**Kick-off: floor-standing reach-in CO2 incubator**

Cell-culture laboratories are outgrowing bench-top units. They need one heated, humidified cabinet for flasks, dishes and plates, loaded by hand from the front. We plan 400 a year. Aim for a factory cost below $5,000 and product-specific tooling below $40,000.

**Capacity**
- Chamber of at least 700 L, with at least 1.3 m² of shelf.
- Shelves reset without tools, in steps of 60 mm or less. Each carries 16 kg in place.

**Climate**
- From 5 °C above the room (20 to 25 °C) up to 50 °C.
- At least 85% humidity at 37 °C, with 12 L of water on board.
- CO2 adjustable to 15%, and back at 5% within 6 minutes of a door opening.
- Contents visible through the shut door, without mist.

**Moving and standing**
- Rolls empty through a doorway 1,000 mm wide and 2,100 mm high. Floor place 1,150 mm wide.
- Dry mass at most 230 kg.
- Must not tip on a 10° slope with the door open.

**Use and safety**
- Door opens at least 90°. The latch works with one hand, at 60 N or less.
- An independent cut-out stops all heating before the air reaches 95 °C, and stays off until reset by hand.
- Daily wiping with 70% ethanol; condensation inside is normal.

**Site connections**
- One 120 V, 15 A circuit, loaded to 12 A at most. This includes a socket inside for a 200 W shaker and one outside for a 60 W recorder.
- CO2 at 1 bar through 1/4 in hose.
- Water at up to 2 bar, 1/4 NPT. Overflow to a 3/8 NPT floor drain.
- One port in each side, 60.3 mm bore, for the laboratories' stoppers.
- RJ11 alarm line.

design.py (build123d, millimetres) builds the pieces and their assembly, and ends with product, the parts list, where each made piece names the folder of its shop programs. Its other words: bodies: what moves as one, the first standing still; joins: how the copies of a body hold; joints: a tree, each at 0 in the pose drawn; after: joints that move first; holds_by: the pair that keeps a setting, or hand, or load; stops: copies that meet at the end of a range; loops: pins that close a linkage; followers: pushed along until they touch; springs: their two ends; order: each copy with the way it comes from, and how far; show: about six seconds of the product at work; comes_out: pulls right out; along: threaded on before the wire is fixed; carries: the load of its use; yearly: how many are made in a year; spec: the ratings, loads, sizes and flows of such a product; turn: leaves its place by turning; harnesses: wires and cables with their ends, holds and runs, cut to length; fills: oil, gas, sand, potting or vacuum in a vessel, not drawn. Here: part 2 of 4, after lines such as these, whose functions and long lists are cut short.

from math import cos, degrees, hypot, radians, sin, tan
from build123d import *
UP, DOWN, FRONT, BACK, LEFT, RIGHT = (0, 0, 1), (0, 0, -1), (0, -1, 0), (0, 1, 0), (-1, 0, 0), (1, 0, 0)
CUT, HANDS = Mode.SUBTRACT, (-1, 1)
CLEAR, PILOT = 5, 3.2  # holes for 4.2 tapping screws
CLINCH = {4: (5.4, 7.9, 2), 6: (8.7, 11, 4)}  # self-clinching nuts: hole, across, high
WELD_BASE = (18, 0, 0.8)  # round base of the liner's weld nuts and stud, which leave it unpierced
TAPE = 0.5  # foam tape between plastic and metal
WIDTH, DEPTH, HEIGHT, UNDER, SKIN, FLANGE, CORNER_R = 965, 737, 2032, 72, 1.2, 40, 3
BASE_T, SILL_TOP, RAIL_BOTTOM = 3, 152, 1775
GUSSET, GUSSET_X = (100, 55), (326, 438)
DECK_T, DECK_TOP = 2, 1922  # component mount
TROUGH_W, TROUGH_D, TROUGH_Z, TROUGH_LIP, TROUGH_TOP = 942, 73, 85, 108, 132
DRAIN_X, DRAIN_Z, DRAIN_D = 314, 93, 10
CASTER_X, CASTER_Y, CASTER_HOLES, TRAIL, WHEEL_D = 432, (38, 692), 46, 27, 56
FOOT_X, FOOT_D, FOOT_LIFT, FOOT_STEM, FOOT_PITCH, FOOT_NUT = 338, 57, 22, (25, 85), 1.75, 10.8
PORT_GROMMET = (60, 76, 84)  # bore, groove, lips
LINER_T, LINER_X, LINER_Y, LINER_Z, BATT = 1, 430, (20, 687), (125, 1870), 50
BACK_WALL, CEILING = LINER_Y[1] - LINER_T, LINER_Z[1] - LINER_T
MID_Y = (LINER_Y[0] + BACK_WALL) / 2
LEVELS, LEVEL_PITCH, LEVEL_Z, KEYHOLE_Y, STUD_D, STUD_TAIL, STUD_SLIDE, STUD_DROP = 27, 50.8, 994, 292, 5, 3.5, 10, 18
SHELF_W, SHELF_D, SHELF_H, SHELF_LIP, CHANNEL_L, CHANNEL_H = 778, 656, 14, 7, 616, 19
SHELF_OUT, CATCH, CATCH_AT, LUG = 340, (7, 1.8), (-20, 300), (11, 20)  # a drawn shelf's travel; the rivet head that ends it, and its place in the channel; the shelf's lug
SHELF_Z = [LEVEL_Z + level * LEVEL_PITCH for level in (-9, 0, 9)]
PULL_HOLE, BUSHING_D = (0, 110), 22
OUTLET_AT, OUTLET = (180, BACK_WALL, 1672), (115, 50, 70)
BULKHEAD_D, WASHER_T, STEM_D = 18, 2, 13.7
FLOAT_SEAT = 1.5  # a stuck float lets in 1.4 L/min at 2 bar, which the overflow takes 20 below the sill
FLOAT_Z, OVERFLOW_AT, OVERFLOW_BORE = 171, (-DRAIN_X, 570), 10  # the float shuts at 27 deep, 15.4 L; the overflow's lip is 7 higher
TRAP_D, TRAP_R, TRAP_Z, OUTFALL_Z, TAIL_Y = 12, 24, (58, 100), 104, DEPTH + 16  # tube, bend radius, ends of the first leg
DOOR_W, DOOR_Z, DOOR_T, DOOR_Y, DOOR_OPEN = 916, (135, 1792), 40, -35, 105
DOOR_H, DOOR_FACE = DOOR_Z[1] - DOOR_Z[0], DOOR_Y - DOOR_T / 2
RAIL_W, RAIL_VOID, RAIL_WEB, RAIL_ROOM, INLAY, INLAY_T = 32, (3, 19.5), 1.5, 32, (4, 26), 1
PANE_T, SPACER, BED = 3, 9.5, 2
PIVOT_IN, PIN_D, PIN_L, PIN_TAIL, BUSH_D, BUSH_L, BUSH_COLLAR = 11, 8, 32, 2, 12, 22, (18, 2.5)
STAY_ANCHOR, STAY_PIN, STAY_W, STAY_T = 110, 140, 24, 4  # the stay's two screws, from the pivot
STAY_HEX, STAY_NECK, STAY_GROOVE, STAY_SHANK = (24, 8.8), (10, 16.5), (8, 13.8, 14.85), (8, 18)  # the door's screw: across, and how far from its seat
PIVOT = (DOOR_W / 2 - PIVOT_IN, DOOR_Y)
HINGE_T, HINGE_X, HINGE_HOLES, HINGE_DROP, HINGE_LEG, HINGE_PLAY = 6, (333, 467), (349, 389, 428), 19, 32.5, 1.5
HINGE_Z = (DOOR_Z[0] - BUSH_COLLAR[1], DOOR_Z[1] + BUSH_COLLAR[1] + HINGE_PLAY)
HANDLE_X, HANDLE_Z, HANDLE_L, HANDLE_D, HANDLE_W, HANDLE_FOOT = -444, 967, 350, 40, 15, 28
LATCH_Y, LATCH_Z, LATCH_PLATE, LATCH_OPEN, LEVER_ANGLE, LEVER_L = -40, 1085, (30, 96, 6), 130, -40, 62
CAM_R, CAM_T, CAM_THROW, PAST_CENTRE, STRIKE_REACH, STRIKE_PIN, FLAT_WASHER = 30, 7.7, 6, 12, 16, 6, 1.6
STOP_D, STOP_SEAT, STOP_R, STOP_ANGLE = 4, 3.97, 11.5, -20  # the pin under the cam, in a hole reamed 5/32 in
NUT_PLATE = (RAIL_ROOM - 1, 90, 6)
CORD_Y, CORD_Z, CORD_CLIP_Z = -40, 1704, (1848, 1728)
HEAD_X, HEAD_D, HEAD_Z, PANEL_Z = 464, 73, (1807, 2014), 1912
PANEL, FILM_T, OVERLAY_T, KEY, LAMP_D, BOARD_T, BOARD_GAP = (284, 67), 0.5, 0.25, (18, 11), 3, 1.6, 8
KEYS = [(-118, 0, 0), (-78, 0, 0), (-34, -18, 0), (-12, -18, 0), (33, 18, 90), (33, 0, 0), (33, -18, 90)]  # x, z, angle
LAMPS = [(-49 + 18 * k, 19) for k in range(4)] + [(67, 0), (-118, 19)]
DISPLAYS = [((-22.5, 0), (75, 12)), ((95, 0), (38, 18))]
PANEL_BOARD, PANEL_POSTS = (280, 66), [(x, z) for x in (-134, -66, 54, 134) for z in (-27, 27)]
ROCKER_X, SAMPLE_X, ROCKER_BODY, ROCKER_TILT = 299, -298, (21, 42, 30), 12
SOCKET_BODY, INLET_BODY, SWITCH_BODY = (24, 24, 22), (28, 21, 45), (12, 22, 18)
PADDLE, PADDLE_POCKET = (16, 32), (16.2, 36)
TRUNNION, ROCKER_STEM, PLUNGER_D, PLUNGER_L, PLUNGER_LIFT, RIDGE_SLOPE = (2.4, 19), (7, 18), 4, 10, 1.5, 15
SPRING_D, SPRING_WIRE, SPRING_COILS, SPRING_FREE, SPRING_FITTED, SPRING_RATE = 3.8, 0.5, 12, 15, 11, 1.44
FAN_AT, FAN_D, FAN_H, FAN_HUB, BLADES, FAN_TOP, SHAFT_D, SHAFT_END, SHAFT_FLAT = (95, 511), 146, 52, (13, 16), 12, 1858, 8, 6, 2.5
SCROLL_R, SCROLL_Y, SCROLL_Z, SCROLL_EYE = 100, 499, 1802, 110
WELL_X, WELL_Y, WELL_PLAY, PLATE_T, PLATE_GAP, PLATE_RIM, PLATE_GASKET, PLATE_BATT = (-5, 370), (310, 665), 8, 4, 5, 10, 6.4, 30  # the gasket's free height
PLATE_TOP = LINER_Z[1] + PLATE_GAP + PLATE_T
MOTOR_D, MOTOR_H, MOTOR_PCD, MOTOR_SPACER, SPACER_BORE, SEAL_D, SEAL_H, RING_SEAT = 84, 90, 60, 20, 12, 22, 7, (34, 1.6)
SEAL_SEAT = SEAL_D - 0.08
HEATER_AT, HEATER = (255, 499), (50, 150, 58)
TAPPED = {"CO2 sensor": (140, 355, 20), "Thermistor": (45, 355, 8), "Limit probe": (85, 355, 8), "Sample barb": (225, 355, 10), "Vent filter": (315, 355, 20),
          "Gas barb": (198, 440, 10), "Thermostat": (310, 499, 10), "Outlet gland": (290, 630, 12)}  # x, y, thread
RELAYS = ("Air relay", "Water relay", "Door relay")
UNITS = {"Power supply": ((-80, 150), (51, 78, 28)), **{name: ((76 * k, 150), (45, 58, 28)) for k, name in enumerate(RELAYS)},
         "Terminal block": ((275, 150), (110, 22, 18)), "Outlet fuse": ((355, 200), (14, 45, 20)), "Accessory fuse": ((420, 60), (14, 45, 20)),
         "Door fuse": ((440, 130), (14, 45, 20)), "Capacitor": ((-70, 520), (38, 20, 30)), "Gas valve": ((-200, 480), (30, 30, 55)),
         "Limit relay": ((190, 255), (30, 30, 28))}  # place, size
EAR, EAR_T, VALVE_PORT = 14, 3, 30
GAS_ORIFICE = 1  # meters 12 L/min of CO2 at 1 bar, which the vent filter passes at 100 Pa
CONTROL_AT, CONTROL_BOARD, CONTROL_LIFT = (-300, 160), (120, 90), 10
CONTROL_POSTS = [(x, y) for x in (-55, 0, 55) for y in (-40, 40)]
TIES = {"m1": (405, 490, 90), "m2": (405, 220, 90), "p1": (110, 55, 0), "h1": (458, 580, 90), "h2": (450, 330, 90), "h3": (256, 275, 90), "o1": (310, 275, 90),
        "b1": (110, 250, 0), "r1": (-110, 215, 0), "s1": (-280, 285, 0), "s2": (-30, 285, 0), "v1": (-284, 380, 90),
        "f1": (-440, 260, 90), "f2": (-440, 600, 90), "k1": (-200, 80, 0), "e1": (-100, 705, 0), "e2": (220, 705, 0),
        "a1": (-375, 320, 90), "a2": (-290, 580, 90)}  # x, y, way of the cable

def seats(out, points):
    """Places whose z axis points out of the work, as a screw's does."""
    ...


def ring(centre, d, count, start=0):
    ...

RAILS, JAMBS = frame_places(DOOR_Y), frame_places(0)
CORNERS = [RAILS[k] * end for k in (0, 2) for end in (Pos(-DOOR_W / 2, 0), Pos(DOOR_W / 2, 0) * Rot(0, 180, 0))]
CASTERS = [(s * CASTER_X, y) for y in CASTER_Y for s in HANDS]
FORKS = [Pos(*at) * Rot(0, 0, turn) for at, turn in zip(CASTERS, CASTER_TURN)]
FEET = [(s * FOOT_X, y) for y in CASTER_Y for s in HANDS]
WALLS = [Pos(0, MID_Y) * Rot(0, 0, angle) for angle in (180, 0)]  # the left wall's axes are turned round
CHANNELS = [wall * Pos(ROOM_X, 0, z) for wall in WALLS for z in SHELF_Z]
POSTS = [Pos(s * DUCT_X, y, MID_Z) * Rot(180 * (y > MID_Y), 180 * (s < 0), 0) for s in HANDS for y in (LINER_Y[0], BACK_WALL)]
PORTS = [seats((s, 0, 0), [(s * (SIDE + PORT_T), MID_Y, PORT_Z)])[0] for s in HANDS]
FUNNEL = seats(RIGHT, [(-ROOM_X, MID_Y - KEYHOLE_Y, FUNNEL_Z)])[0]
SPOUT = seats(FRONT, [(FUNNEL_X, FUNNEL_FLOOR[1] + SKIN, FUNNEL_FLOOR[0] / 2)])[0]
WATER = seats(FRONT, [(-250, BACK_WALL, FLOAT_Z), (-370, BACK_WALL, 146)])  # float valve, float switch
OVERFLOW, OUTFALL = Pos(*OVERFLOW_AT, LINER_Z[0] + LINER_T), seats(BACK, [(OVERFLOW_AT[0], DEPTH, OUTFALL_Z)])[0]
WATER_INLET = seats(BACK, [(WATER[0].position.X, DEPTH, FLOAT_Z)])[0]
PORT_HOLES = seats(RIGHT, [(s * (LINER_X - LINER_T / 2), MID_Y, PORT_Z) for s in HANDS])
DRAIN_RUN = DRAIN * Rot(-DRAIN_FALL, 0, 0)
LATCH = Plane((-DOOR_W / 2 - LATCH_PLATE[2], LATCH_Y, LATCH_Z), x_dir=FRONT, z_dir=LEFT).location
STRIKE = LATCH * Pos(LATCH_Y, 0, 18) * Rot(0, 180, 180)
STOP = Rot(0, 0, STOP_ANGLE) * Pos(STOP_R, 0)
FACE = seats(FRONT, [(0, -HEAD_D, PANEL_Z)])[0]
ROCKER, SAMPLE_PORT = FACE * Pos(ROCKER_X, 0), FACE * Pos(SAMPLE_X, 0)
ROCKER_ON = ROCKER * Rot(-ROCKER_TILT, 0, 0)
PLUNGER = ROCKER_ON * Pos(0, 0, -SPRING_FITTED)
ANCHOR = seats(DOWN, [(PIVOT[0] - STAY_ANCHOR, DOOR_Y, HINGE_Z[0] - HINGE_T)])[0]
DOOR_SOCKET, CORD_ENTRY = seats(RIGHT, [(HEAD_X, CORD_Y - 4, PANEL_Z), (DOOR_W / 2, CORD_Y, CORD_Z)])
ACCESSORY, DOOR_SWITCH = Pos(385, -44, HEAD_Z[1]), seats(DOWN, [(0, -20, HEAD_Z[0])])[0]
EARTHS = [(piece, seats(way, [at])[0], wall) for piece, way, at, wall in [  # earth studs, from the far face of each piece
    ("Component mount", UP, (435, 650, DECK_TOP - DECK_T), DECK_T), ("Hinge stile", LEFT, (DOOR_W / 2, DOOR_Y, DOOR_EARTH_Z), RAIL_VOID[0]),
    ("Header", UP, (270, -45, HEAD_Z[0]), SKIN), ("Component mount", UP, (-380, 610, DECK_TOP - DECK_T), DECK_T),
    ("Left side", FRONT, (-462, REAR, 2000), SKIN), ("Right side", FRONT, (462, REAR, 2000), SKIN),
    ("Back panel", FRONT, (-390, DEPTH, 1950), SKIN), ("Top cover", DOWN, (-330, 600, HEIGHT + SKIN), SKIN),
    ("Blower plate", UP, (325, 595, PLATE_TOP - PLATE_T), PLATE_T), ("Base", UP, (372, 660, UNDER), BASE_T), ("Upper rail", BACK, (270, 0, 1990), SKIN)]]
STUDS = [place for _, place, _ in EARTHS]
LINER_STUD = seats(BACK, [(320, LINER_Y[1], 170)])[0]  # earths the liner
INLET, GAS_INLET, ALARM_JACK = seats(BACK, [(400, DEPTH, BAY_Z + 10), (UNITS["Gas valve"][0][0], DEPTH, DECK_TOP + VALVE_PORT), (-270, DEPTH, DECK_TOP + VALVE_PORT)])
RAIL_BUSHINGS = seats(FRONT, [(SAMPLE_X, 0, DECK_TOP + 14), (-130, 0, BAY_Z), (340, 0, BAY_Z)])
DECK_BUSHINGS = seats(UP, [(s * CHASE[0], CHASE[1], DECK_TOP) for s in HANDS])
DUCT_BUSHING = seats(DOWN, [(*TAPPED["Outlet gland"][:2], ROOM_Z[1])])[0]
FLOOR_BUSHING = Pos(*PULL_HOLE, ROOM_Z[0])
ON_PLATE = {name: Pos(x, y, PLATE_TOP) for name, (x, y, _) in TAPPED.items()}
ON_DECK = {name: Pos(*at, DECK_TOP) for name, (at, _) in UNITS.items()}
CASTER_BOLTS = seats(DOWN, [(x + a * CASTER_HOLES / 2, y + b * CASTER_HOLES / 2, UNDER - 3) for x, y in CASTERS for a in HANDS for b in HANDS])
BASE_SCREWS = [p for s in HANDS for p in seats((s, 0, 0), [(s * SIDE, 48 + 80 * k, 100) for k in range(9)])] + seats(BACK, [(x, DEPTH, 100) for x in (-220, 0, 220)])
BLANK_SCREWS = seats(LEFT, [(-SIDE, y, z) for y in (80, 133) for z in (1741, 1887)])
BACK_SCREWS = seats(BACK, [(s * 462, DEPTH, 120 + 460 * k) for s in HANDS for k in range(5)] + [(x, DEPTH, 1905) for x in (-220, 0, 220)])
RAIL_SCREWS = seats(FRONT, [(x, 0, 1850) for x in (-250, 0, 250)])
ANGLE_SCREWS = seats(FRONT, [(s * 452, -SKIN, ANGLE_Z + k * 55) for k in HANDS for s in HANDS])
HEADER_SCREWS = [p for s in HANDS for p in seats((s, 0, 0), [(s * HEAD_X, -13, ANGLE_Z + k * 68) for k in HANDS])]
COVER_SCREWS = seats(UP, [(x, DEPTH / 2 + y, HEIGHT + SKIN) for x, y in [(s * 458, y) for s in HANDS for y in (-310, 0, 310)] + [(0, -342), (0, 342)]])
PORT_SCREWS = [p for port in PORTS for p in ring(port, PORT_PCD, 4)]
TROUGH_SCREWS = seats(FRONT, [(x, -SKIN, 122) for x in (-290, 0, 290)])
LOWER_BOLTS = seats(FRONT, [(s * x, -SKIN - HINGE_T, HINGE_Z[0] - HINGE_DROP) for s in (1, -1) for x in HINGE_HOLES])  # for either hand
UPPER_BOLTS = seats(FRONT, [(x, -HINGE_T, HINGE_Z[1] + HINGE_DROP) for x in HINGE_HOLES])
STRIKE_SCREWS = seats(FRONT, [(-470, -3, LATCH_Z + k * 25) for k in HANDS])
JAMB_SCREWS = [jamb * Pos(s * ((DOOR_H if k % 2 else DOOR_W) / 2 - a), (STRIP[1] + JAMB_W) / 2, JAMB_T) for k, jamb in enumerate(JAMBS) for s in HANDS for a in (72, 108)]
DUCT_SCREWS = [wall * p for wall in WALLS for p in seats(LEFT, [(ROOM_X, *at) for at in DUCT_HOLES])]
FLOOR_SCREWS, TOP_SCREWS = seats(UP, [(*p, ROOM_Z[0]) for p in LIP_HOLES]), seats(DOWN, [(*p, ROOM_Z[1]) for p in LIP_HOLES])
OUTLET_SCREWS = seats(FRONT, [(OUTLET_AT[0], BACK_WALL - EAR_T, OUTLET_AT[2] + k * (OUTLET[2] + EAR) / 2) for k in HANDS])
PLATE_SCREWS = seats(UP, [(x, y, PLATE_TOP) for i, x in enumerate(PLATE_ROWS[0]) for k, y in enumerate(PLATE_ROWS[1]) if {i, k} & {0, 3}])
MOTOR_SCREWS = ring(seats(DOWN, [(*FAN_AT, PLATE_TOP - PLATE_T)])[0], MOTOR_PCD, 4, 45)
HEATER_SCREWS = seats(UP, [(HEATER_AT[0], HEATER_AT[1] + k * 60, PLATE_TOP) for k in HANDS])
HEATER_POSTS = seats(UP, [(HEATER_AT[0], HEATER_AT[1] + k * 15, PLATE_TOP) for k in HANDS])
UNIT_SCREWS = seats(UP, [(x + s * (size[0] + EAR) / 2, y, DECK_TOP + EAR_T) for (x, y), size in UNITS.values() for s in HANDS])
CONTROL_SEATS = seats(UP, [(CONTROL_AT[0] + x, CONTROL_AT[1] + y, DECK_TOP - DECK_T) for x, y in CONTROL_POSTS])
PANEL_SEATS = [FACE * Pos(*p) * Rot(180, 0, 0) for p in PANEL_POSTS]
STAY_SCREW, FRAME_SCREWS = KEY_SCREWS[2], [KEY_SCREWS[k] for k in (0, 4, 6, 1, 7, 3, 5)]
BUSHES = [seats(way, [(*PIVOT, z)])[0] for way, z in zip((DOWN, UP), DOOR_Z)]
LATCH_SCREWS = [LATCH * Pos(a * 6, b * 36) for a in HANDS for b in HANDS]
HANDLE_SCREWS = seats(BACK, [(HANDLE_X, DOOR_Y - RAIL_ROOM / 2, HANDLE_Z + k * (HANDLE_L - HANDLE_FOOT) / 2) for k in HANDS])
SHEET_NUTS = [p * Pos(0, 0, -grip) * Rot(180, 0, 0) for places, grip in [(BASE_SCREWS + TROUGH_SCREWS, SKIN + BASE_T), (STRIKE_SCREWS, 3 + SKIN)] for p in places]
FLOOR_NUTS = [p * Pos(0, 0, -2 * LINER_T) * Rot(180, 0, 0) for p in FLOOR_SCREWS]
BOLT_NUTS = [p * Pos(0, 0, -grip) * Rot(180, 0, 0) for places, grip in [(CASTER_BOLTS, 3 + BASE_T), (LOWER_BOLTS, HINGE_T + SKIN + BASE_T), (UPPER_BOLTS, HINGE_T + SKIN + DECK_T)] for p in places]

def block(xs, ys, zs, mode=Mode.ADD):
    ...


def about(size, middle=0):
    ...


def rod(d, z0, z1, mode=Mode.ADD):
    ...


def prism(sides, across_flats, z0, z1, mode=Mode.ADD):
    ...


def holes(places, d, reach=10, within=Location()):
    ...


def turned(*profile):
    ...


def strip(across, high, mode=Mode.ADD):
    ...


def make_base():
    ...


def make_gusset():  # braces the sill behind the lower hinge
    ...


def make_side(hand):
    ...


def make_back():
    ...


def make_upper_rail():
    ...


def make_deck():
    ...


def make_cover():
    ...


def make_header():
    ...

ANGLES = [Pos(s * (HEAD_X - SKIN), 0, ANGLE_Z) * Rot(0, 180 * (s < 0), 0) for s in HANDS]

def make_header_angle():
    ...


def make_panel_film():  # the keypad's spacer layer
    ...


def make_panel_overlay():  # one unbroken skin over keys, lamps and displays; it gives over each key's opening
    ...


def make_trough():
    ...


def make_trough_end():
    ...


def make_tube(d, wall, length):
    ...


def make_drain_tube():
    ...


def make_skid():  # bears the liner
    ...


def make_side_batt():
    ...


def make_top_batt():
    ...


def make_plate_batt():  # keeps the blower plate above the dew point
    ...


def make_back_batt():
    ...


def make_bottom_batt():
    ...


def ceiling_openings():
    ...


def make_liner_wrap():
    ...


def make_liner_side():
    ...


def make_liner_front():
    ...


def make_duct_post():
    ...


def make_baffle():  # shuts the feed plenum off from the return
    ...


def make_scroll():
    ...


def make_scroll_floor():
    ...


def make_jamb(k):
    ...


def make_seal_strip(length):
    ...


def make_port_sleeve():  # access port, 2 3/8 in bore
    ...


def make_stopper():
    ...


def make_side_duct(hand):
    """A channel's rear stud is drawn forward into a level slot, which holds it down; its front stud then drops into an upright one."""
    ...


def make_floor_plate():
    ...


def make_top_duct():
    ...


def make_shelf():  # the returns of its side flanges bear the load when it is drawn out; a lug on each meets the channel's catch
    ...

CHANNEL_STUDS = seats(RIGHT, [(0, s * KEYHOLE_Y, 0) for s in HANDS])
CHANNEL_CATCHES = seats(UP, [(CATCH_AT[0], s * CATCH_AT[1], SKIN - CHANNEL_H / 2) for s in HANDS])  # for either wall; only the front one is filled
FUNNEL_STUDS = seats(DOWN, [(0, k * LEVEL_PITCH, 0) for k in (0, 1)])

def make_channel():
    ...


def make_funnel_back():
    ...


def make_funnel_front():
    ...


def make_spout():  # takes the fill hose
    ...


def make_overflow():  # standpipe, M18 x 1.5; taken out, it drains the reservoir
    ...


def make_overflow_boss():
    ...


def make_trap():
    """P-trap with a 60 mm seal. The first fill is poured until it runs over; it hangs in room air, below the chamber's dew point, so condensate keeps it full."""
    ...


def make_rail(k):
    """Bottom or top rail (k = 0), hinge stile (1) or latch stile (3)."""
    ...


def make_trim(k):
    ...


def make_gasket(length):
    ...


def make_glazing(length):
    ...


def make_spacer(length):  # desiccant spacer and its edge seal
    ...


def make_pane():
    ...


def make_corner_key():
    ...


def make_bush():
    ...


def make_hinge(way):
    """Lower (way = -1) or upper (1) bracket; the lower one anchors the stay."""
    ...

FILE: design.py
def make_hinge_pin():
    with BuildPart() as p:
        rod(PIN_D, 0, PIN_L)
    return p.part


def make_stay():
    """The door's screw runs out along the slot, and its end stops the door."""
    near, far = STAY_PIN - STAY_ANCHOR - 3, (STAY_PIN * Vector(RIGHT).rotate(Axis.Z, DOOR_OPEN) - (STAY_ANCHOR, 0)).length - 0.2
    with BuildPart() as p:
        with BuildSketch():
            SlotCenterPoint((-far / 2 - 1, 0), (0, 0), STAY_W)
            SlotCenterPoint((-(near + far) / 2, 0), (-far, 0), STAY_NECK[0] + 0.4, mode=CUT)
            Circle(STAY_NECK[0] / 2 + 0.15, mode=CUT)
        extrude(amount=STAY_T)
    return p.part


def make_stay_screw():  # its broad hexagon seats on the rail and takes the stay's bending moment off the M8 thread
    with BuildPart() as p:
        rod(STAY_SHANK[0], -STAY_SHANK[1], 0)
        chamfer(p.edges().group_by(Axis.Z)[0], 0.8)
        prism(6, STAY_HEX[0], 0, STAY_HEX[1])
        rod(STAY_NECK[0], STAY_HEX[1], STAY_NECK[1])
        chamfer(p.edges().group_by(Axis.Z)[-1], 0.5)
        rod(STAY_NECK[0], *STAY_GROOVE[1:], CUT)
        rod(*STAY_GROOVE)  # DIN 6799 clip
    return p.part


def make_handle():
    end, inner, bar = HANDLE_L / 2, HANDLE_L / 2 - HANDLE_FOOT, HANDLE_D - 11
    with BuildPart() as p:
        with BuildSketch() as s:
            Polygon((-end, 0), (-inner, 0), (-inner, bar), (inner, bar), (inner, 0), (end, 0), (end - 2, HANDLE_D), (2 - end, HANDLE_D), align=None)
            fillet(s.vertices().group_by(Axis.Y)[1], 12)
            fillet(s.vertices().group_by(Axis.Y)[-1], 3)
        extrude(amount=HANDLE_W / 2, both=True)
        feet = seats(FRONT, [(k * (end - HANDLE_FOOT / 2), 0, 0) for k in HANDS])
        holes(feet, 5, 15)  # M5
        holes(feet, 4.2, 19)
    return p.part


def make_latch_plate():
    with BuildPart() as p:
        with BuildSketch():
            RectangleRounded(*LATCH_PLATE[:2], 2)
            Circle(3, mode=CUT)  # M6
            with Locations(STOP):
                Circle(STOP_SEAT / 2, mode=CUT)
        extrude(amount=-LATCH_PLATE[2])
        with Locations(*[LATCH.inverse() * s for s in LATCH_SCREWS]):
            CounterSinkHole(2.25, 4.5, counter_sink_angle=90)
    return p.part


def make_nut_plate():  # in the stile, behind the latch
    w, h, t = NUT_PLATE
    with BuildPart() as p:
        block(about(w, LATCH_Y - DOOR_Y), about(h), about(t, -LATCH_PLATE[2] - RAIL_VOID[0] - t / 2))
        holes(LATCH_SCREWS, 4, 20, LATCH)  # M4
        holes([Pos()], 7, 20)
    return p.part


def make_latch_cam():
    """Drawn shut: the strike's pin has passed the dead point of the eccentric slot. The hook's ramp catches a door that is 10 out; a groove underneath stops the lever open."""
    pin, mouth, centre = STRIKE_PIN / 2, 180 - LATCH_OPEN, Rot(0, 0, -PAST_CENTRE) * Pos(CAM_THROW, 0)
    with BuildSketch() as slot:
        with Locations(centre):
            Circle((centre.position + (STRIKE_REACH, 0)).length + pin + 0.05)
        Polygon((0, 0), (50 * cos(radians(mouth)), 50 * sin(radians(mouth))), (-50, 50), (-50, 0), align=None, mode=Mode.INTERSECT)
        with Locations((-STRIKE_REACH, 0)):
            Circle(pin + 0.15)
        Polygon((0, -5), (STRIKE_REACH, -5), (40, -15), (40, 6.5), (28, 6.5), (17, 15), (0, 15), align=None, rotation=mouth)
        Circle(STRIKE_REACH - pin - 0.3, mode=CUT)
    with BuildPart() as p:
        with BuildSketch():
            with Locations(centre):
                Circle(CAM_R)
            Polygon((0, -20), (LEVER_L, -4), (LEVER_L, 4), (0, 14), align=None, rotation=LEVER_ANGLE)
            add(slot.sketch, mode=CUT)
        extrude(amount=CAM_T)
        with BuildSketch(), Locations(Rot(0, 0, LEVER_ANGLE) * Pos(LEVER_L - 6, 0)):
            SlotOverall(18, 8)
        extrude(amount=2 * CAM_T - 1)  # thumb pad
        with BuildSketch():
            with BuildLine(mode=Mode.PRIVATE):
                way = CenterArc((0, 0), STOP_R, STOP_ANGLE - LATCH_OPEN + degrees(0.3 / STOP_R), LATCH_OPEN + 3)
            SlotArc(way, STOP_D + 0.6)
        extrude(amount=4, mode=CUT)
        rod(8.1, 0, CAM_T, CUT)
    return p.part


def make_strike(drilled=True):
    reach = -LATCH_Y - STRIKE_REACH
    with BuildPart() as p:
        block((0, 3), about(70), (0, 20))
        with BuildSketch():
            strip((0, reach), about(12))
            with Locations((reach, 0)):
                Circle(6)
        extrude(amount=7)
        with Locations((reach, 0)):
            rod(STRIKE_PIN, 0, 18 - FLAT_WASHER)
        if drilled:
            holes(STRIKE_SCREWS, CLEAR, 4, STRIKE)
    return p.part


# Blower

def make_blower_plate():
    with BuildPart() as p:
        block(WELL_X, WELL_Y, (PLATE_TOP - PLATE_T, PLATE_TOP))
        fillet(p.edges().filter_by(Axis.Z), 6)
        holes(PLATE_SCREWS + MOTOR_SCREWS + HEATER_SCREWS, CLEAR)
        holes(HEATER_POSTS + [Pos(*FAN_AT, PLATE_TOP)], 11)
        holes([STUDS[8]], 4)
        for name, (_, _, thread) in TAPPED.items():
            holes([ON_PLATE[name]], thread + 0.5 * (name == "Outlet gland"))
    return p.part


def make_plate_gasket():
    with BuildPart() as p:
        with BuildSketch(Plane.XY.offset(LINER_Z[1])) as face:
            strip(WELL_X, WELL_Y)
            fillet(face.vertices(), 6)
            add(ceiling_openings(), mode=CUT)
        extrude(amount=PLATE_GASKET)
        holes(PLATE_SCREWS, 7.5)
    return p.part


def make_motor_spacer():
    with BuildPart() as p:
        rod(MOTOR_D, 0, MOTOR_SPACER)
        rod(SPACER_BORE, 0, MOTOR_SPACER, CUT)
        rod(SEAL_SEAT, 0, SEAL_H, CUT)  # 8 x 22 x 7 shaft seal
        rod(RING_SEAT[0], 0, RING_SEAT[1], CUT)  # O-ring 30 x 2
        holes(ring(Pos(), MOTOR_PCD, 4, 45), CLEAR, MOTOR_SPACER)
    return p.part


def make_blower_wheel():
    wall = 2.5
    with BuildPart() as p:
        rod(FAN_D, 0, wall)
        with BuildSketch(Plane.XY.offset(wall)):
            with PolarLocations(FAN_D / 2 - 15, BLADES):
                SlotOverall(30, wall, rotation=35)
        extrude(amount=FAN_H - wall, taper=0.55)
        with BuildSketch():
            Circle(FAN_HUB[0] / 2)
        extrude(amount=FAN_HUB[1], taper=1)
        with BuildSketch():
            Circle(SHAFT_END / 2 + 0.05)
            strip((SHAFT_FLAT + 0.05, SHAFT_D), about(SHAFT_D), CUT)
        extrude(amount=FAN_HUB[1], mode=CUT)
    return p.part


def make_board(size, posts):
    with BuildPart() as p:
        with BuildSketch():
            Rectangle(*size)
            with Locations(*posts):
                Circle(1.6, mode=CUT)
        extrude(amount=BOARD_T)
    return p.part


# Bought parts

def make_screw(d, length, head, high, kind="pan"):
    with BuildPart() as p:
        if kind == "hex":
            prism(6, head, 0, high)
        elif kind == "sunk":
            turned((0, 0), (head / 2, 0), (d / 2, -high), (0, -high))
        else:
            rod(head, 0, high)
            fillet(p.edges().group_by(Axis.Z)[-1], high * (0.1 if kind == "cap" else 0.55))
        rod(d, -length, 0)
    return p.part


def make_nut(d, across_flats, high):
    with BuildPart() as p:
        prism(6, across_flats, 0, high)
        rod(d, 0, high, CUT)
    return p.part


def make_stack(*steps, bore=0):
    """A round part from its steps: (diameter, from, to); a negative diameter is a hexagon across flats."""
    with BuildPart() as p:
        for d, z0, z1 in steps:
            rod(d, z0, z1) if d > 0 else prism(6, -d, z0, z1)
        if bore:
            rod(bore, -200, 200, CUT)
    return p.part


def make_caster_plate():
    with BuildPart() as p:
        block(about(CASTER_HOLES + 18), about(CASTER_HOLES + 18), (UNDER - 3, UNDER))
        rod(44, UNDER - 9, UNDER - 3)
        holes([Pos(0, 0, UNDER) * g for g in GridLocations(CASTER_HOLES, CASTER_HOLES, 2, 2).local_locations], 7)
    return p.part


def make_caster_fork():
    top, axle = UNDER - 9, WHEEL_D / 2
    with BuildPart() as p:
        with BuildSketch(Plane.XZ) as leg:
            Polygon((-22, top), (-22, top - 5), (TRAIL - 3, axle - 11), (TRAIL + 14, axle - 7), (16, top), align=None)
            fillet(leg.vertices().sort_by(Axis.Y)[:2], 6)
        extrude(amount=15, both=True)
        block(about(120), about(25), (0, top - 3), CUT)
        rod(44, top - 3, top)
        with Locations(seats(FRONT, [(TRAIL, 0, axle)])):
            rod(8, -17, 19)
            with Locations(Rot(0, 0, 20)):  # brake pedal
                block(about(44), (-6, 6), (15, 17))
                for s in HANDS:
                    block(about(12, s * 16), (4, 6), (17, 25))
    return p.part


def make_caster_wheel():
    with BuildPart() as p:
        rod(WHEEL_D, -12, 12)
        fillet(p.edges().filter_by(GeomType.CIRCLE), 3)
        rod(8.2, -12, 12, CUT)
    return p.part


def make_foot():
    with BuildPart() as p:
        turned((0, 0), (FOOT_D / 2, 0), (FOOT_D / 2, 5), (10, 11), (0, 11))
        prism(6, 17, 11, FOOT_STEM[0])
        rod(12, *FOOT_STEM)
    return p.part


def make_snap_in(body, bezel, pocket=None):
    """Panel part with two barbs: the panel's face is z = 0, the body lies below it."""
    w, h, depth = body
    with BuildPart() as p:
        block(about(w - 0.2), about(h - 0.2), (-depth, 0))
        block(about(bezel[0]), about(bezel[1]), (0, 2))
        with BuildSketch(Plane.YZ):
            Polygon((-h / 2 - 0.5, -SKIN), (-h / 2 + 0.2, -8), (h / 2 - 0.2, -8), (h / 2 + 0.5, -SKIN), align=None)
        extrude(amount=w / 4, both=True)
        if pocket:
            block(about(pocket[0]), about(pocket[1]), (-pocket[2], 2), CUT)
    return p.part


def make_receptacle():  # NEMA 5-15R
    with BuildPart() as p:
        add(make_snap_in(SOCKET_BODY, (27, 27)))
        for s in HANDS:
            block(about(2, s * 6.35), (0, 8), (-14, 2), CUT)
        holes([Pos(0, -7.5)], 5, 14)
    return p.part


def make_rocker_case():
    slope, nose, half = radians(RIDGE_SLOPE), PLUNGER_D / 2, PADDLE[1] / 4
    crest = ((SPRING_FITTED + PLUNGER_L - nose) * cos(radians(ROCKER_TILT) + slope) + nose) / cos(slope)
    foot = crest + half * tan(slope)
    ledge = PADDLE[1] / 2 * sin(radians(ROCKER_TILT))  # stops the rocker both ways
    with BuildPart() as p:
        add(make_snap_in(ROCKER_BODY, (25, 48), (*PADDLE_POCKET, ledge)))
        with BuildSketch(Plane.YZ) as room:
            Polygon((-half, 0), (-half, -foot), (0, -crest), (half, -foot), (half, 0), align=None)
            fillet(room.vertices().sort_by_distance((0, -crest))[0], 1)
        extrude(amount=PADDLE_POCKET[0] / 2, both=True, mode=CUT)
        holes([Rot(0, 90, 0)], TRUNNION[0] + 0.1, TRUNNION[1] / 2 + 0.1)
    return p.part


def make_paddle():
    w, half = PADDLE[0], PADDLE[1] / 2
    with BuildPart() as p:
        with BuildSketch(Plane.YZ):
            Polygon((-half, 0), (0, -half * tan(radians(ROCKER_TILT))), (half, 0), (half, 6), (0, 4), (-half, 6), align=None)
        extrude(amount=w / 2, both=True)
        with Locations(Rot(0, 90, 0)):
            rod(TRUNNION[0], *about(TRUNNION[1]))
        rod(ROCKER_STEM[0], -ROCKER_STEM[1], 0)
        rod(PLUNGER_D + 0.2, -ROCKER_STEM[1], 0, CUT)
    return p.part


def make_plunger():
    nose = PLUNGER_D / 2
    with BuildPart() as p:
        rod(PLUNGER_D, nose - PLUNGER_L, 0)
        with Locations((0, 0, nose - PLUNGER_L)):
            Sphere(nose)
    return p.part


def make_key_cap():
    with BuildPart() as p:
        with BuildSketch(Plane.XY.offset(5)):
            RectangleRounded(*KEY, 4)
        extrude(amount=BOARD_GAP + FILM_T - 5)
        fillet(p.edges().group_by(Axis.Z)[-1], 0.8)
        rod(3.4, 3, 5)
    return p.part


def make_key_body():
    with BuildPart() as p:
        block(about(6), about(6), (0, 4.5))
        rod(3.5, 2.7, 4.5, CUT)
    return p.part


def make_brick(w, d, h):
    with BuildPart() as p:
        block(about(w), about(d), (0, h))
    return p.part


def make_unit(w, d, h):
    """A boxed unit with two screw ears."""
    with BuildPart() as p:
        block(about(w), about(d), (0, h))
        block(about(w + 2 * EAR), about(EAR), (0, EAR_T))
        holes([Pos(s * (w + EAR) / 2, 0) for s in HANDS], CLEAR)
    return p.part


def make_heater_mat():
    with BuildPart() as p:
        block(about(500), (-300, 0), (-1.5, 0))
        block(about(24, 220), (-2, 8), (-8, 0))  # patch over its leads
    return p.part


def make_gas_valve():
    w, d, h = UNITS["Gas valve"][1]
    with BuildPart() as p:
        add(make_unit(w, d, h))
        with Locations(seats(FRONT, [(0, 0, VALVE_PORT)])):
            rod(7.5, d / 2, d / 2 + 16)
            rod(10, -d / 2, 8 - d / 2, CUT)
            rod(4, 0, d / 2 + 16, CUT)
            rod(GAS_ORIFICE, -d / 2, 0, CUT)
    return p.part


def make_outlet_box():
    w, d, h = OUTLET
    with BuildPart() as p:
        add(make_unit(h, w, d - 8))
        block(about(h - 4), about(w - 4), (d - 8, d - 5))
        for s in HANDS:
            block(about(h - 16), about(w / 2 - 10, s * (w / 4 - 3)), (d - 5, d))  # spring flaps
        with Locations(seats(FRONT, [(0, -w / 2, 22)])):
            rod(16, 0, 14)
    return p.part


def make_bushing(grip):
    r = BUSHING_D / 2
    with BuildPart() as p:
        turned((r - 2, 2), (r + 2.5, 2), (r + 2.5, 0), (r - 0.1, 0), (r - 0.1, -grip), (r + 0.5, -grip), (r - 0.5, -8), (r - 2, -8))
    return p.part


def make_port_grommet():  # its thin lip follows a sleeve that stands off centre
    (bore, groove, lips), half = [d / 2 for d in PORT_GROMMET], LINER_T / 2
    side = [(bore, 0.5), (groove - 2, 1), (groove - 2, 2.5), (lips, 2.5), (lips, half), (groove, half)]
    with BuildPart() as p:
        turned(*[(r, -z) for r, z in side], *side[::-1])
    return p.part


def make_clip(groove, outside):
    with BuildPart() as p:
        rod(outside, 0, 1)
        rod(groove, 0, 1, CUT)
        block((0, outside), about(0.85 * groove), (0, 1), CUT)
    return p.part


def make_barb_cap():
    with BuildPart() as p:
        rod(9.5, 9, 21.5)
        fillet(p.edges().group_by(Axis.Z)[-1], 2)
        rod(7.3, 9, 20, CUT)
    return p.part


def make_tie_mount():
    with BuildPart() as p:
        block(about(20), about(20), (0, 2))
        block(about(10), about(8), (2, 6))
        block(about(6), about(8), (2, 4), CUT)
    return p.part


def make_cord_clip():
    with BuildPart() as p:
        block(about(12), about(10), (0, 10))
        holes(seats(BACK, [(0, 0, 5.5)]), 6)
    return p.part


def make_cord_entry():
    with BuildPart() as p:
        block(about(14), (-9, 9), (0, 13))
        fillet(p.edges().group_by(Axis.Z)[-1], 2)
        turned((0, 0), (4.9, 0), (4.9, -RAIL_VOID[0]), (5.4, -RAIL_VOID[0]), (4.5, -6), (0, -6))
    return p.part


def make_door_plug():
    with BuildPart() as p:
        block(about(20), (-12, 10), (2, 20))
        block(about(12), (-30, -12), (7, 19))
        block(about(15.06), about(15.06), (-10, 2))
    return p.part


def make_motor():
    with BuildPart() as p:
        rod(MOTOR_D, 0, MOTOR_H)
        fillet(p.edges().group_by(Axis.Z)[-1], 8)
        rod(SHAFT_D + 0.1, 0, 30, CUT)
        holes(ring(Pos(), MOTOR_PCD, 4, 45), 4, 12)
    return p.part


def make_motor_shaft():
    """From the wheel's back: a shoulder for a washer, then a flatted end with M6."""
    tip = -FAN_HUB[1] - 12
    with BuildPart() as p:
        rod(SHAFT_END, tip, FLAT_WASHER)
        block((SHAFT_FLAT, SHAFT_D), about(SHAFT_D), (tip, FLAT_WASHER), CUT)
        rod(SHAFT_D, FLAT_WASHER, PLATE_TOP + MOTOR_SPACER + 30 - FAN_TOP)
    return p.part


def make_air_heater():
    w, d, h = HEATER
    with BuildPart() as p:
        block(about(w), about(d), (-h - PLATE_T, -PLATE_T))
        for k in range(-3, 4):
            block(about(w), about(15, 19 * k), (-h, -PLATE_T - 14), CUT)  # air ways between the coils
        holes(HEATER_SCREWS, 4, 14, Pos(*HEATER_AT, PLATE_TOP))
        with Locations(*[Pos(*HEATER_AT, PLATE_TOP).inverse() * post for post in HEATER_POSTS]):
            rod(10, -PLATE_T, 12)
    return p.part


FLOAT_PIVOT = (0, -4, 26)


def make_float_valve():  # 1/4 NPT male inlet
    with BuildPart() as p:
        add(make_stack((-24, 0, 6), (BULKHEAD_D, -14, 0), (STEM_D, -72, -14), (18, 6, 32)))
        block(about(4.4), about(20), (20, 32), CUT)
        rod(5, -72, 16, CUT)
        rod(FLOAT_SEAT, 16, 20, CUT)
    return p.part


def make_outfall_fitting():  # 3/8 NPT male
    with BuildPart() as p:
        add(make_stack((-22, 0, 24), (17.1, 24, 38), bore=OVERFLOW_BORE))
        rod(TRAP_D, 0, 14, CUT)
    return p.part


def make_float():
    with BuildPart() as p:
        rod(4, -4, 130)
        with Locations((0, -14, 0)):
            rod(34, 120, 200)
    return p.part


def make_switch_lever():
    with BuildPart() as p:
        block(about(7), about(3), (-3, 27))
    return p.part


if __name__ == "__main__":
    tapping, long_tapping, hex_bolt = make_screw(4.2, 9.5, 8, 3.5), make_screw(4.2, 32, 8, 3.5), make_screw(6, 12, 10, 4, "hex")
    hinge_bolt, m3, m4 = make_screw(6, 16, 10, 6, "cap"), make_screw(3, 6, 5.6, 2.4), make_screw(4, 8, 8, 3.1)
    clinch = {d: make_stack((across, 0, high), (hole, -0.9, 0), bore=d) for d, (hole, across, high) in CLINCH.items()}
    caster_plate, fork, wheel, foot = make_caster_plate(), make_caster_fork(), make_caster_wheel(), make_foot()
    channel, shelf, pane = make_channel(), make_shelf(), make_pane()
    stud = make_stack((5.5, -SKIN - 1, -SKIN), (STUD_TAIL, -SKIN, 0), (STUD_D, 0, LINER_T + 0.2), (8, LINER_T + 0.2, LINER_T + 1.2))
    catch = make_stack((5.5, -SKIN - 1, -SKIN), (STUD_TAIL, -SKIN, 0), (CATCH[0], 0, CATCH[1]))
    barb = make_stack((-14, 0, 6), (10, -8, 0), (7.5, 6, 24), bore=4)
    bulkhead_barb = make_stack((-17, 0, 4), (10, -10, 0), (7.5, 4, 20), (7, -26, -10), bore=4)  # for 1/4 in hose
    behind_water = [place * Pos(0, 0, -LINER_T) * Rot(180, 0, 0) for place in WATER]
    glass = seats(FRONT, [(0, DOOR_Y + PANE_T / 2, sum(DOOR_Z) / 2)])[0]
    gaps = [Pos(0, 0, s * (PANE_T + SPACER) / 2) for s in HANDS]
    on_board = FACE * Pos(0, 0, -BOARD_GAP)
    keys = [on_board * Pos(x, z) * Rot(0, 0, angle) for x, z, angle in KEYS]
    lamp = make_stack((4, 0, BOARD_GAP - 2), (LAMP_D, 0, BOARD_GAP + FILM_T - 0.2))
    probe = make_stack((-12, 0, 10), (8, -8, 0), (5, -90, -8))
    fan, on_washers = Pos(*FAN_AT, 0), [place * Pos(0, 0, WASHER_T) for place in WATER + [OVERFLOW]]
    trim_floor = DOOR_FACE + INLAY_T + TAPE
    assembly = Compound(children=[
        Location() * make_base(),  # Base-1
        *[Pos(s * x, BASE_T, UNDER + BASE_T) * make_gusset() for s in HANDS for x in GUSSET_X],  # Gusset
        *[place * clinch[4] for place in SHEET_NUTS],  # Sheet nut
        *[place * clinch[6] for place in BOLT_NUTS],  # Bolt nut
        *[Pos(*at, UNDER - FOOT_NUT) * make_nut(12, 18, FOOT_NUT) for at in FEET],  # Foot nut
        *[Pos(*at, FOOT_LIFT) * foot for at in FEET],  # Foot
        *[Pos(*at) * caster_plate for at in CASTERS],  # Caster plate
        *[place * fork for place in FORKS],  # Caster fork
        *[place * Pos(TRAIL, 0, WHEEL_D / 2) * Rot(90, 0, 0) * wheel for place in FORKS],  # Caster wheel
        *[place * hex_bolt for place in CASTER_BOLTS],  # Caster bolt
        *[Pos(s * (LINER_X - BATT / 2), MID_Y, LINER_Z[0] - BATT / 2) * make_skid() for s in HANDS],  # Skid
        Location() * make_bottom_batt(),  # Bottom batt-1
        Location() * make_liner_wrap(),  # Liner wrap-1
        *[Pos(s * (LINER_X - LINER_T / 2), 0) * make_liner_side() for s in HANDS],  # Liner side
        Location() * make_liner_front(),  # Liner front-1
        *[place * make_duct_post() for place in POSTS],  # Duct post
        Location() * make_baffle(),  # Baffle-1
        Pos(FAN_AT[0], SCROLL_Y, SCROLL_Z) * make_scroll(),  # Scroll-1
        Pos(FAN_AT[0], SCROLL_Y, SCROLL_Z) * make_scroll_floor(),  # Scroll floor-1
        Pos(0, BACK_WALL - 10, LINER_Z[0]) * make_heater_mat(),  # Reservoir heater-1
        OVERFLOW * Pos(0, 0, -LINER_T) * make_overflow_boss(),  # Overflow boss-1
        Pos(OVERFLOW_AT[0], 0) * make_trap(),  # Trap-1
        LINER_STUD * make_stack(WELD_BASE, (4, 0, 12)),  # Liner stud-1
        LINER_STUD * Pos(0, 0, 1.8) * make_nut(4, 7, 3.2),  # Liner nut-1
        OUTFALL * Pos(0, 0, 2) * make_outfall_fitting(),  # Outfall fitting-1
        *[place * make_port_grommet() for place in PORT_HOLES],  # Port grommet
        *[place * make_tube(27, 4.5, 2.4) for place in WATER + [OVERFLOW]],  # Sealing washer
        on_washers[0] * make_float_valve(),  # Float valve-1
        on_washers[0] * Pos(*FLOAT_PIVOT) * make_float(),  # Float-1
        on_washers[1] * make_stack((-24, 0, 6), (BULKHEAD_D, -14, 0), (16, 6, 70)),  # Float switch-1
        on_washers[2] * make_overflow(),  # Overflow-1
        *[place * make_nut(BULKHEAD_D, 27, 9) for place in behind_water],  # Bulkhead nut
        *[Plane.ZY.offset(x).location * make_side_batt() for x in (LINER_X, -LINER_X - BATT)],  # Side batt
        Location() * make_back_batt(),  # Back batt-1
        Pos(0, 0, LINER_Z[1]) * make_top_batt(),  # Top batt-1
        Location() * make_deck(),  # Component mount-1
        Location() * make_side(-1),  # Left side-1
        Location() * make_side(1),  # Right side-1

        *[place * m4 for place in BASE_SCREWS],  # Base screw
        *[place * tapping for place in BLANK_SCREWS],  # Blanking screw
        Location() * make_upper_rail(),  # Upper rail-1
        *[place * tapping for place in RAIL_SCREWS],  # Rail screw
        *[place * make_header_angle() for place in ANGLES],  # Header angle
        *[place * tapping for place in ANGLE_SCREWS],  # Angle screw
        Location() * make_back(),  # Back panel-1
        WATER_INLET * make_stack((28, -SKIN - 2.5, -SKIN), (BUSHING_D, -SKIN, 0), (28, 0, 2.5), bore=STEM_D),  # Inlet grommet-1
        *[place * tapping for place in BACK_SCREWS],  # Back screw
        Location() * make_cover(),  # Top cover-1
        *[place * tapping for place in COVER_SCREWS],  # Cover screw
        *[JAMBS[k] * make_jamb(0) for k in (0, 2)],  # Short breaker
        *[JAMBS[k] * make_jamb(1) for k in (1, 3)],  # Long breaker
        *[place * long_tapping for place in JAMB_SCREWS],  # Breaker screw
        *[JAMBS[k] * make_seal_strip(DOOR_W) for k in (0, 2)],  # Short face strip
        *[JAMBS[k] * make_seal_strip(DOOR_H) for k in (1, 3)],  # Long face strip
        *[place * Rot(180, 0, 0) * make_port_sleeve() for place in PORTS],  # Port sleeve
        *[place * tapping for place in PORT_SCREWS],  # Port screw
        *[place * make_stopper() for place in PORTS],  # Stopper
        Location() * make_trough(),  # Trough-1
        *[Pos(s * (TROUGH_W + SKIN) / 2, 0, TROUGH_Z) * make_trough_end() for s in HANDS],  # Trough end
        DRAIN_RUN * make_drain_tube(),  # Drain tube-1
        DRAIN_RUN * Pos(0, 0, DEPTH + SKIN + 2) * make_stack((-19, 0, 14), (-22, 14, 32), bore=DRAIN_D),  # Drain fitting-1
        *[place * m4 for place in TROUGH_SCREWS],  # Trough screw
        WALLS[0] * make_side_duct(-1),  # Left duct-1
        WALLS[1] * make_side_duct(1),  # Right duct-1
        *[place * tapping for place in DUCT_SCREWS],  # Duct screw
        Location() * make_floor_plate(),  # Floor plate-1
        *[place * clinch[4] for place in FLOOR_NUTS],  # Floor nut
        *[place * m4 for place in FLOOR_SCREWS],  # Floor screw
        Location() * make_top_duct(),  # Top duct-1
        *[place * tapping for place in TOP_SCREWS],  # Top duct screw
        *[place * make_bushing(SKIN) for place in [FLOOR_BUSHING, DUCT_BUSHING] + RAIL_BUSHINGS],  # Grommet
        *[place * make_bushing(DECK_T) for place in DECK_BUSHINGS],  # Mount grommet
        seats(FRONT, [OUTLET_AT])[0] * Rot(0, 0, 90) * make_outlet_box(),  # Inside outlet-1
        *[place * tapping for place in OUTLET_SCREWS],  # Outlet screw
        *[place * channel for place in CHANNELS],  # Channel
        *[place * seat * stud for place in CHANNELS for seat in CHANNEL_STUDS],  # Channel stud
        *[place * CHANNEL_CATCHES[1 if k < 3 else 0] * catch for k, place in enumerate(CHANNELS)],  # Shelf catch
        *[Pos(0, BACK_WALL - SHELF_D / 2, z - CHANNEL_H / 2 + SKIN) * shelf for z in SHELF_Z],  # Shelf
        FUNNEL * make_funnel_back(),  # Funnel back-1
        FUNNEL * make_funnel_front(),  # Funnel front-1
        FUNNEL * SPOUT * make_spout(),  # Spout-1
        *[FUNNEL * seat * stud for seat in FUNNEL_STUDS],  # Funnel stud
        Location() * make_plate_gasket(),  # Plate gasket-1
        Location() * make_blower_plate(),  # Blower plate-1
        *[place * Pos(0, 0, -PLATE_T - PLATE_GAP) * make_stack(WELD_BASE, (7, 0, PLATE_GAP), bore=4) for place in PLATE_SCREWS],  # Plate standoff
        *[place * m4 for place in PLATE_SCREWS],  # Plate screw
        Pos(0, 0, PLATE_TOP) * make_plate_batt(),  # Plate batt-1
        fan * Pos(0, 0, PLATE_TOP) * make_motor_spacer(),  # Motor spacer-1
        fan * Pos(0, 0, PLATE_TOP) * make_tube(SEAL_D, (SEAL_D - SHAFT_D) / 2, SEAL_H),  # Shaft seal-1
        fan * Pos(0, 0, PLATE_TOP + RING_SEAT[1] / 2) * Torus(RING_SEAT[0] / 2 - 1, 1),  # Spacer ring-1
        fan * Pos(0, 0, PLATE_TOP + MOTOR_SPACER) * make_motor(),  # Motor-1
        fan * Pos(0, 0, FAN_TOP) * make_motor_shaft(),  # Motor shaft-1
        *[place * make_screw(4, 30, 8, 3.1) for place in MOTOR_SCREWS],  # Motor screw
        fan * Pos(0, 0, FAN_TOP) * Rot(180, 0, 0) * make_blower_wheel(),  # Blower wheel-1
        *[fan * Pos(0, 0, FAN_TOP - z) * make_tube(12, 2.8, FLAT_WASHER) for z in (0, FAN_HUB[1] + FLAT_WASHER)],  # Wheel washer
        fan * Pos(0, 0, FAN_TOP - FAN_HUB[1] - FLAT_WASHER) * Rot(180, 0, 0) * make_nut(6, 10, 7),  # Wheel nut-1
        Pos(*HEATER_AT, PLATE_TOP) * make_air_heater(),  # Air heater-1
        *[place * make_screw(4, 10, 8, 3.1) for place in HEATER_SCREWS],  # Heater screw
        ON_PLATE["CO2 sensor"] * make_stack((36, 0, 30), (20, -8, 0), (17, -45, -8)),  # CO2 sensor-1
        ON_PLATE["Thermistor"] * probe,  # Thermistor-1
        ON_PLATE["Limit probe"] * probe,  # Limit probe-1
        ON_PLATE["Vent filter"] * make_stack((20, -8, 0), (-27, 0, 8), (44, 8, 42), bore=10),  # Vent filter-1
        ON_PLATE["Thermostat"] * make_stack((-17, 0, 14), (10, -8, 0), (6, -55, -8), (4, 14, 20)),  # Thermostat-1
        ON_PLATE["Gas barb"] * barb,  # Gas barb-1
        ON_PLATE["Sample barb"] * barb,  # Sample barb-1
        ON_PLATE["Outlet gland"] * make_stack((-15, 0, 3.5), (12, -8, 5.5), (16.7, 5.5, 22), bore=6.5),  # Outlet gland-1
        ON_PLATE["Outlet gland"] * Pos(0, 0, -PLATE_T - 6) * make_nut(12, 18, 6),  # Gland nut-1
        ON_DECK["Power supply"] * make_unit(*UNITS["Power supply"][1]),  # Power supply-1
        *[ON_DECK[name] * make_unit(*UNITS[name][1]) for name in RELAYS],  # Heater relay
        ON_DECK["Limit relay"] * make_unit(*UNITS["Limit relay"][1]),  # Limit relay-1
        ON_DECK["Terminal block"] * make_unit(*UNITS["Terminal block"][1]),  # Terminal block-1
        ON_DECK["Outlet fuse"] * make_unit(*UNITS["Outlet fuse"][1]),  # Outlet fuse-1
        ON_DECK["Accessory fuse"] * make_unit(*UNITS["Accessory fuse"][1]),  # Accessory fuse-1
        ON_DECK["Door fuse"] * make_unit(*UNITS["Door fuse"][1]),  # Door fuse-1
        ON_DECK["Capacitor"] * make_unit(*UNITS["Capacitor"][1]),  # Capacitor-1
        ON_DECK["Gas valve"] * make_gas_valve(),  # Gas valve-1
        ON_DECK["Gas valve"] * seats(BACK, [(0, 15, VALVE_PORT)])[0] * make_stack((10, -7, 0), (-14, 0, 12), (50, 12, 22), (7.5, 22, 40), bore=4),  # Gas filter-1
        *[place * tapping for place in UNIT_SCREWS],  # Unit screw
        *[place * make_tube(4.2, 0.6, CONTROL_LIFT) for place in CONTROL_SEATS],  # Control standoff
        Pos(*CONTROL_AT, DECK_TOP - DECK_T + CONTROL_LIFT) * make_board(CONTROL_BOARD, CONTROL_POSTS),  # Control board-1
        *[place * Pos(0, 0, CONTROL_LIFT + BOARD_T) * m3 for place in CONTROL_SEATS],  # Control screw
        *[place * make_stack((4, 0, 12)) for place in STUDS],  # Earth stud
        *[place * Pos(0, 0, wall + 1) * make_nut(4, 7, 3.2) for _, place, wall in EARTHS],  # Earth nut
        *[Pos(x, y, DECK_TOP) * Rot(0, 0, way) * make_tie_mount() for x, y, way in TIES.values()],  # Tie mount
        INLET * make_snap_in(INLET_BODY, (32, 25), (24, 16, 16)),  # Mains inlet-1
        ALARM_JACK * make_snap_in(SOCKET_BODY, (27, 27), (10, 8, 12)),  # Alarm jack-1
        *[place * bulkhead_barb for place in (GAS_INLET, SAMPLE_PORT)],  # Bulkhead barb
        *[place * Pos(0, 0, -SKIN) * Rot(180, 0, 0) * make_nut(10, 16, 5) for place in (GAS_INLET, SAMPLE_PORT)],  # Barb nut
        SAMPLE_PORT * make_barb_cap(),  # Sample cap-1
        Location() * make_header(),  # Header-1
        *[place * tapping for place in HEADER_SCREWS],  # Header screw
        FACE * make_panel_film(),  # Panel film-1
        FACE * Pos(0, 0, FILM_T) * make_panel_overlay(),  # Panel overlay-1
        *[place * make_tube(4.2, 0.6, BOARD_GAP) for place in PANEL_SEATS],  # Panel standoff
        on_board * Pos(0, 0, -BOARD_T) * make_board(PANEL_BOARD, PANEL_POSTS),  # Panel board-1
        *[place * Pos(0, 0, BOARD_GAP + BOARD_T) * m3 for place in PANEL_SEATS],  # Panel screw
        *[place * make_key_body() for place in keys],  # Key switch
        *[place * make_key_cap() for place in keys],  # Key
        *[on_board * Pos(*at) * lamp for at in LAMPS[:4]],  # Mode lamp
        *[on_board * Pos(*at) * lamp for at in LAMPS[4:]],  # Red lamp
        on_board * Pos(*DISPLAYS[0][0]) * make_brick(*DISPLAYS[0][1], BOARD_GAP + FILM_T - 0.2),  # Message display-1
        on_board * Pos(*DISPLAYS[1][0]) * make_brick(*DISPLAYS[1][1], BOARD_GAP + FILM_T - 0.2),  # Numeric display-1
        ROCKER * make_rocker_case(),  # Breaker-1
        ROCKER_ON * make_paddle(),  # Rocker-1
        PLUNGER * make_tube(SPRING_D, SPRING_WIRE, SPRING_FITTED),  # Rocker spring-1
        PLUNGER * make_plunger(),  # Rocker plunger-1
        ACCESSORY * make_receptacle(),  # Accessory outlet-1
        DOOR_SOCKET * make_snap_in(SOCKET_BODY, (27, 27), (15, 15, 10)),  # Door socket-1
        DOOR_SOCKET * make_door_plug(),  # Door plug-1
        DOOR_SWITCH * make_snap_in(SWITCH_BODY, (15, 26), (7.2, 20, 10)),  # Door switch-1
        DOOR_SWITCH * Pos(0, -6.5, -5) * make_switch_lever(),  # Switch lever-1
        seats(RIGHT, [(HEAD_X, CORD_Y, CORD_CLIP_Z[0])])[0] * make_cord_clip(),  # Cord clip-1
        seats(RIGHT, [(DOOR_W / 2, CORD_Y, CORD_CLIP_Z[1])])[0] * make_cord_clip(),  # Cord clip-2
        Location() * make_hinge(-1),  # Lower hinge-1
        Location() * make_hinge(1),  # Upper hinge-1
        *[Pos(*PIVOT, z) * make_hinge_pin() for z in (HINGE_Z[0] - HINGE_T - PIN_TAIL, HINGE_Z[1] + HINGE_T + PIN_TAIL - PIN_L)],  # Hinge pin
        ANCHOR * make_stack((8, -HINGE_T, 0), (STAY_NECK[0], 0, 5), (14, 5, 10)),  # Anchor screw-1
        Pos(ANCHOR.position) * Pos(0, 0, -4.8) * make_stay(),  # Stay-1
        *[place * hinge_bolt for place in LOWER_BOLTS[:3] + UPPER_BOLTS],  # Hinge bolt
        STRIKE * make_strike(),  # Strike-1
        *[place * m4 for place in STRIKE_SCREWS],  # Strike screw
        *[glass * Pos(0, 0, s * (PANE_T + SPACER)) * pane for s in HANDS],  # Pane
        glass * pane,  # Heated pane-1
        *[RAILS[k] * gap * make_spacer(DOOR_W) for gap in gaps for k in (0, 2)],  # Short spacer
        *[RAILS[k] * gap * make_spacer(DOOR_H) for gap in gaps for k in (1, 3)],  # Long spacer
        *[RAILS[k] * make_glazing(DOOR_W) for k in (0, 2)],  # Short glazing channel
        *[RAILS[k] * make_glazing(DOOR_H) for k in (1, 3)],  # Long glazing channel
        *[RAILS[k] * make_rail(0) for k in (0, 2)],  # Door rail
        RAILS[1] * make_rail(1),  # Hinge stile-1
        RAILS[3] * make_rail(3),  # Latch stile-1
        *[place * make_corner_key() for place in CORNERS],  # Corner key
        *[place * make_screw(8, 16, 14, 4.4) for place in FRAME_SCREWS],  # Frame screw
        STAY_SCREW * make_stay_screw(),  # Stay screw-1
        STAY_SCREW * Pos(0, 0, STAY_GROOVE[1]) * Rot(0, 0, 90) * make_clip(STAY_GROOVE[0], 16),  # Stay clip-1
        *[place * make_bush() for place in BUSHES],  # Bush
        *[RAILS[k] * make_trim(0) for k in (0, 2)],  # Short trim
        RAILS[1] * make_trim(1),  # Hinge trim-1
        RAILS[3] * make_trim(3),  # Latch trim-1
        *[RAILS[k] * make_gasket(DOOR_W) for k in (0, 2)],  # Short gasket
        *[RAILS[k] * make_gasket(DOOR_H) for k in (1, 3)],  # Long gasket
        *[place * Pos(0, 0, trim_floor - DOOR_Y + RAIL_ROOM / 2 - FLAT_WASHER) * make_tube(12, 2.8, FLAT_WASHER) for place in HANDLE_SCREWS],  # Handle washer
        Plane((HANDLE_X, trim_floor - FLAT_WASHER, HANDLE_Z), x_dir=UP, z_dir=RIGHT).location * make_handle(),  # Handle-1
        *[place * make_screw(5, 16, 8.5, 5, "cap") for place in HANDLE_SCREWS],  # Handle screw
        LATCH * make_latch_plate(),  # Latch plate-1
        LATCH * STOP * make_stack((STOP_D, -5, 5)),  # Stop pin-1
        LATCH * make_nut_plate(),  # Nut plate-1
        *[place * make_screw(4, 16, 9, 2.5, "sunk") for place in LATCH_SCREWS],  # Latch screw
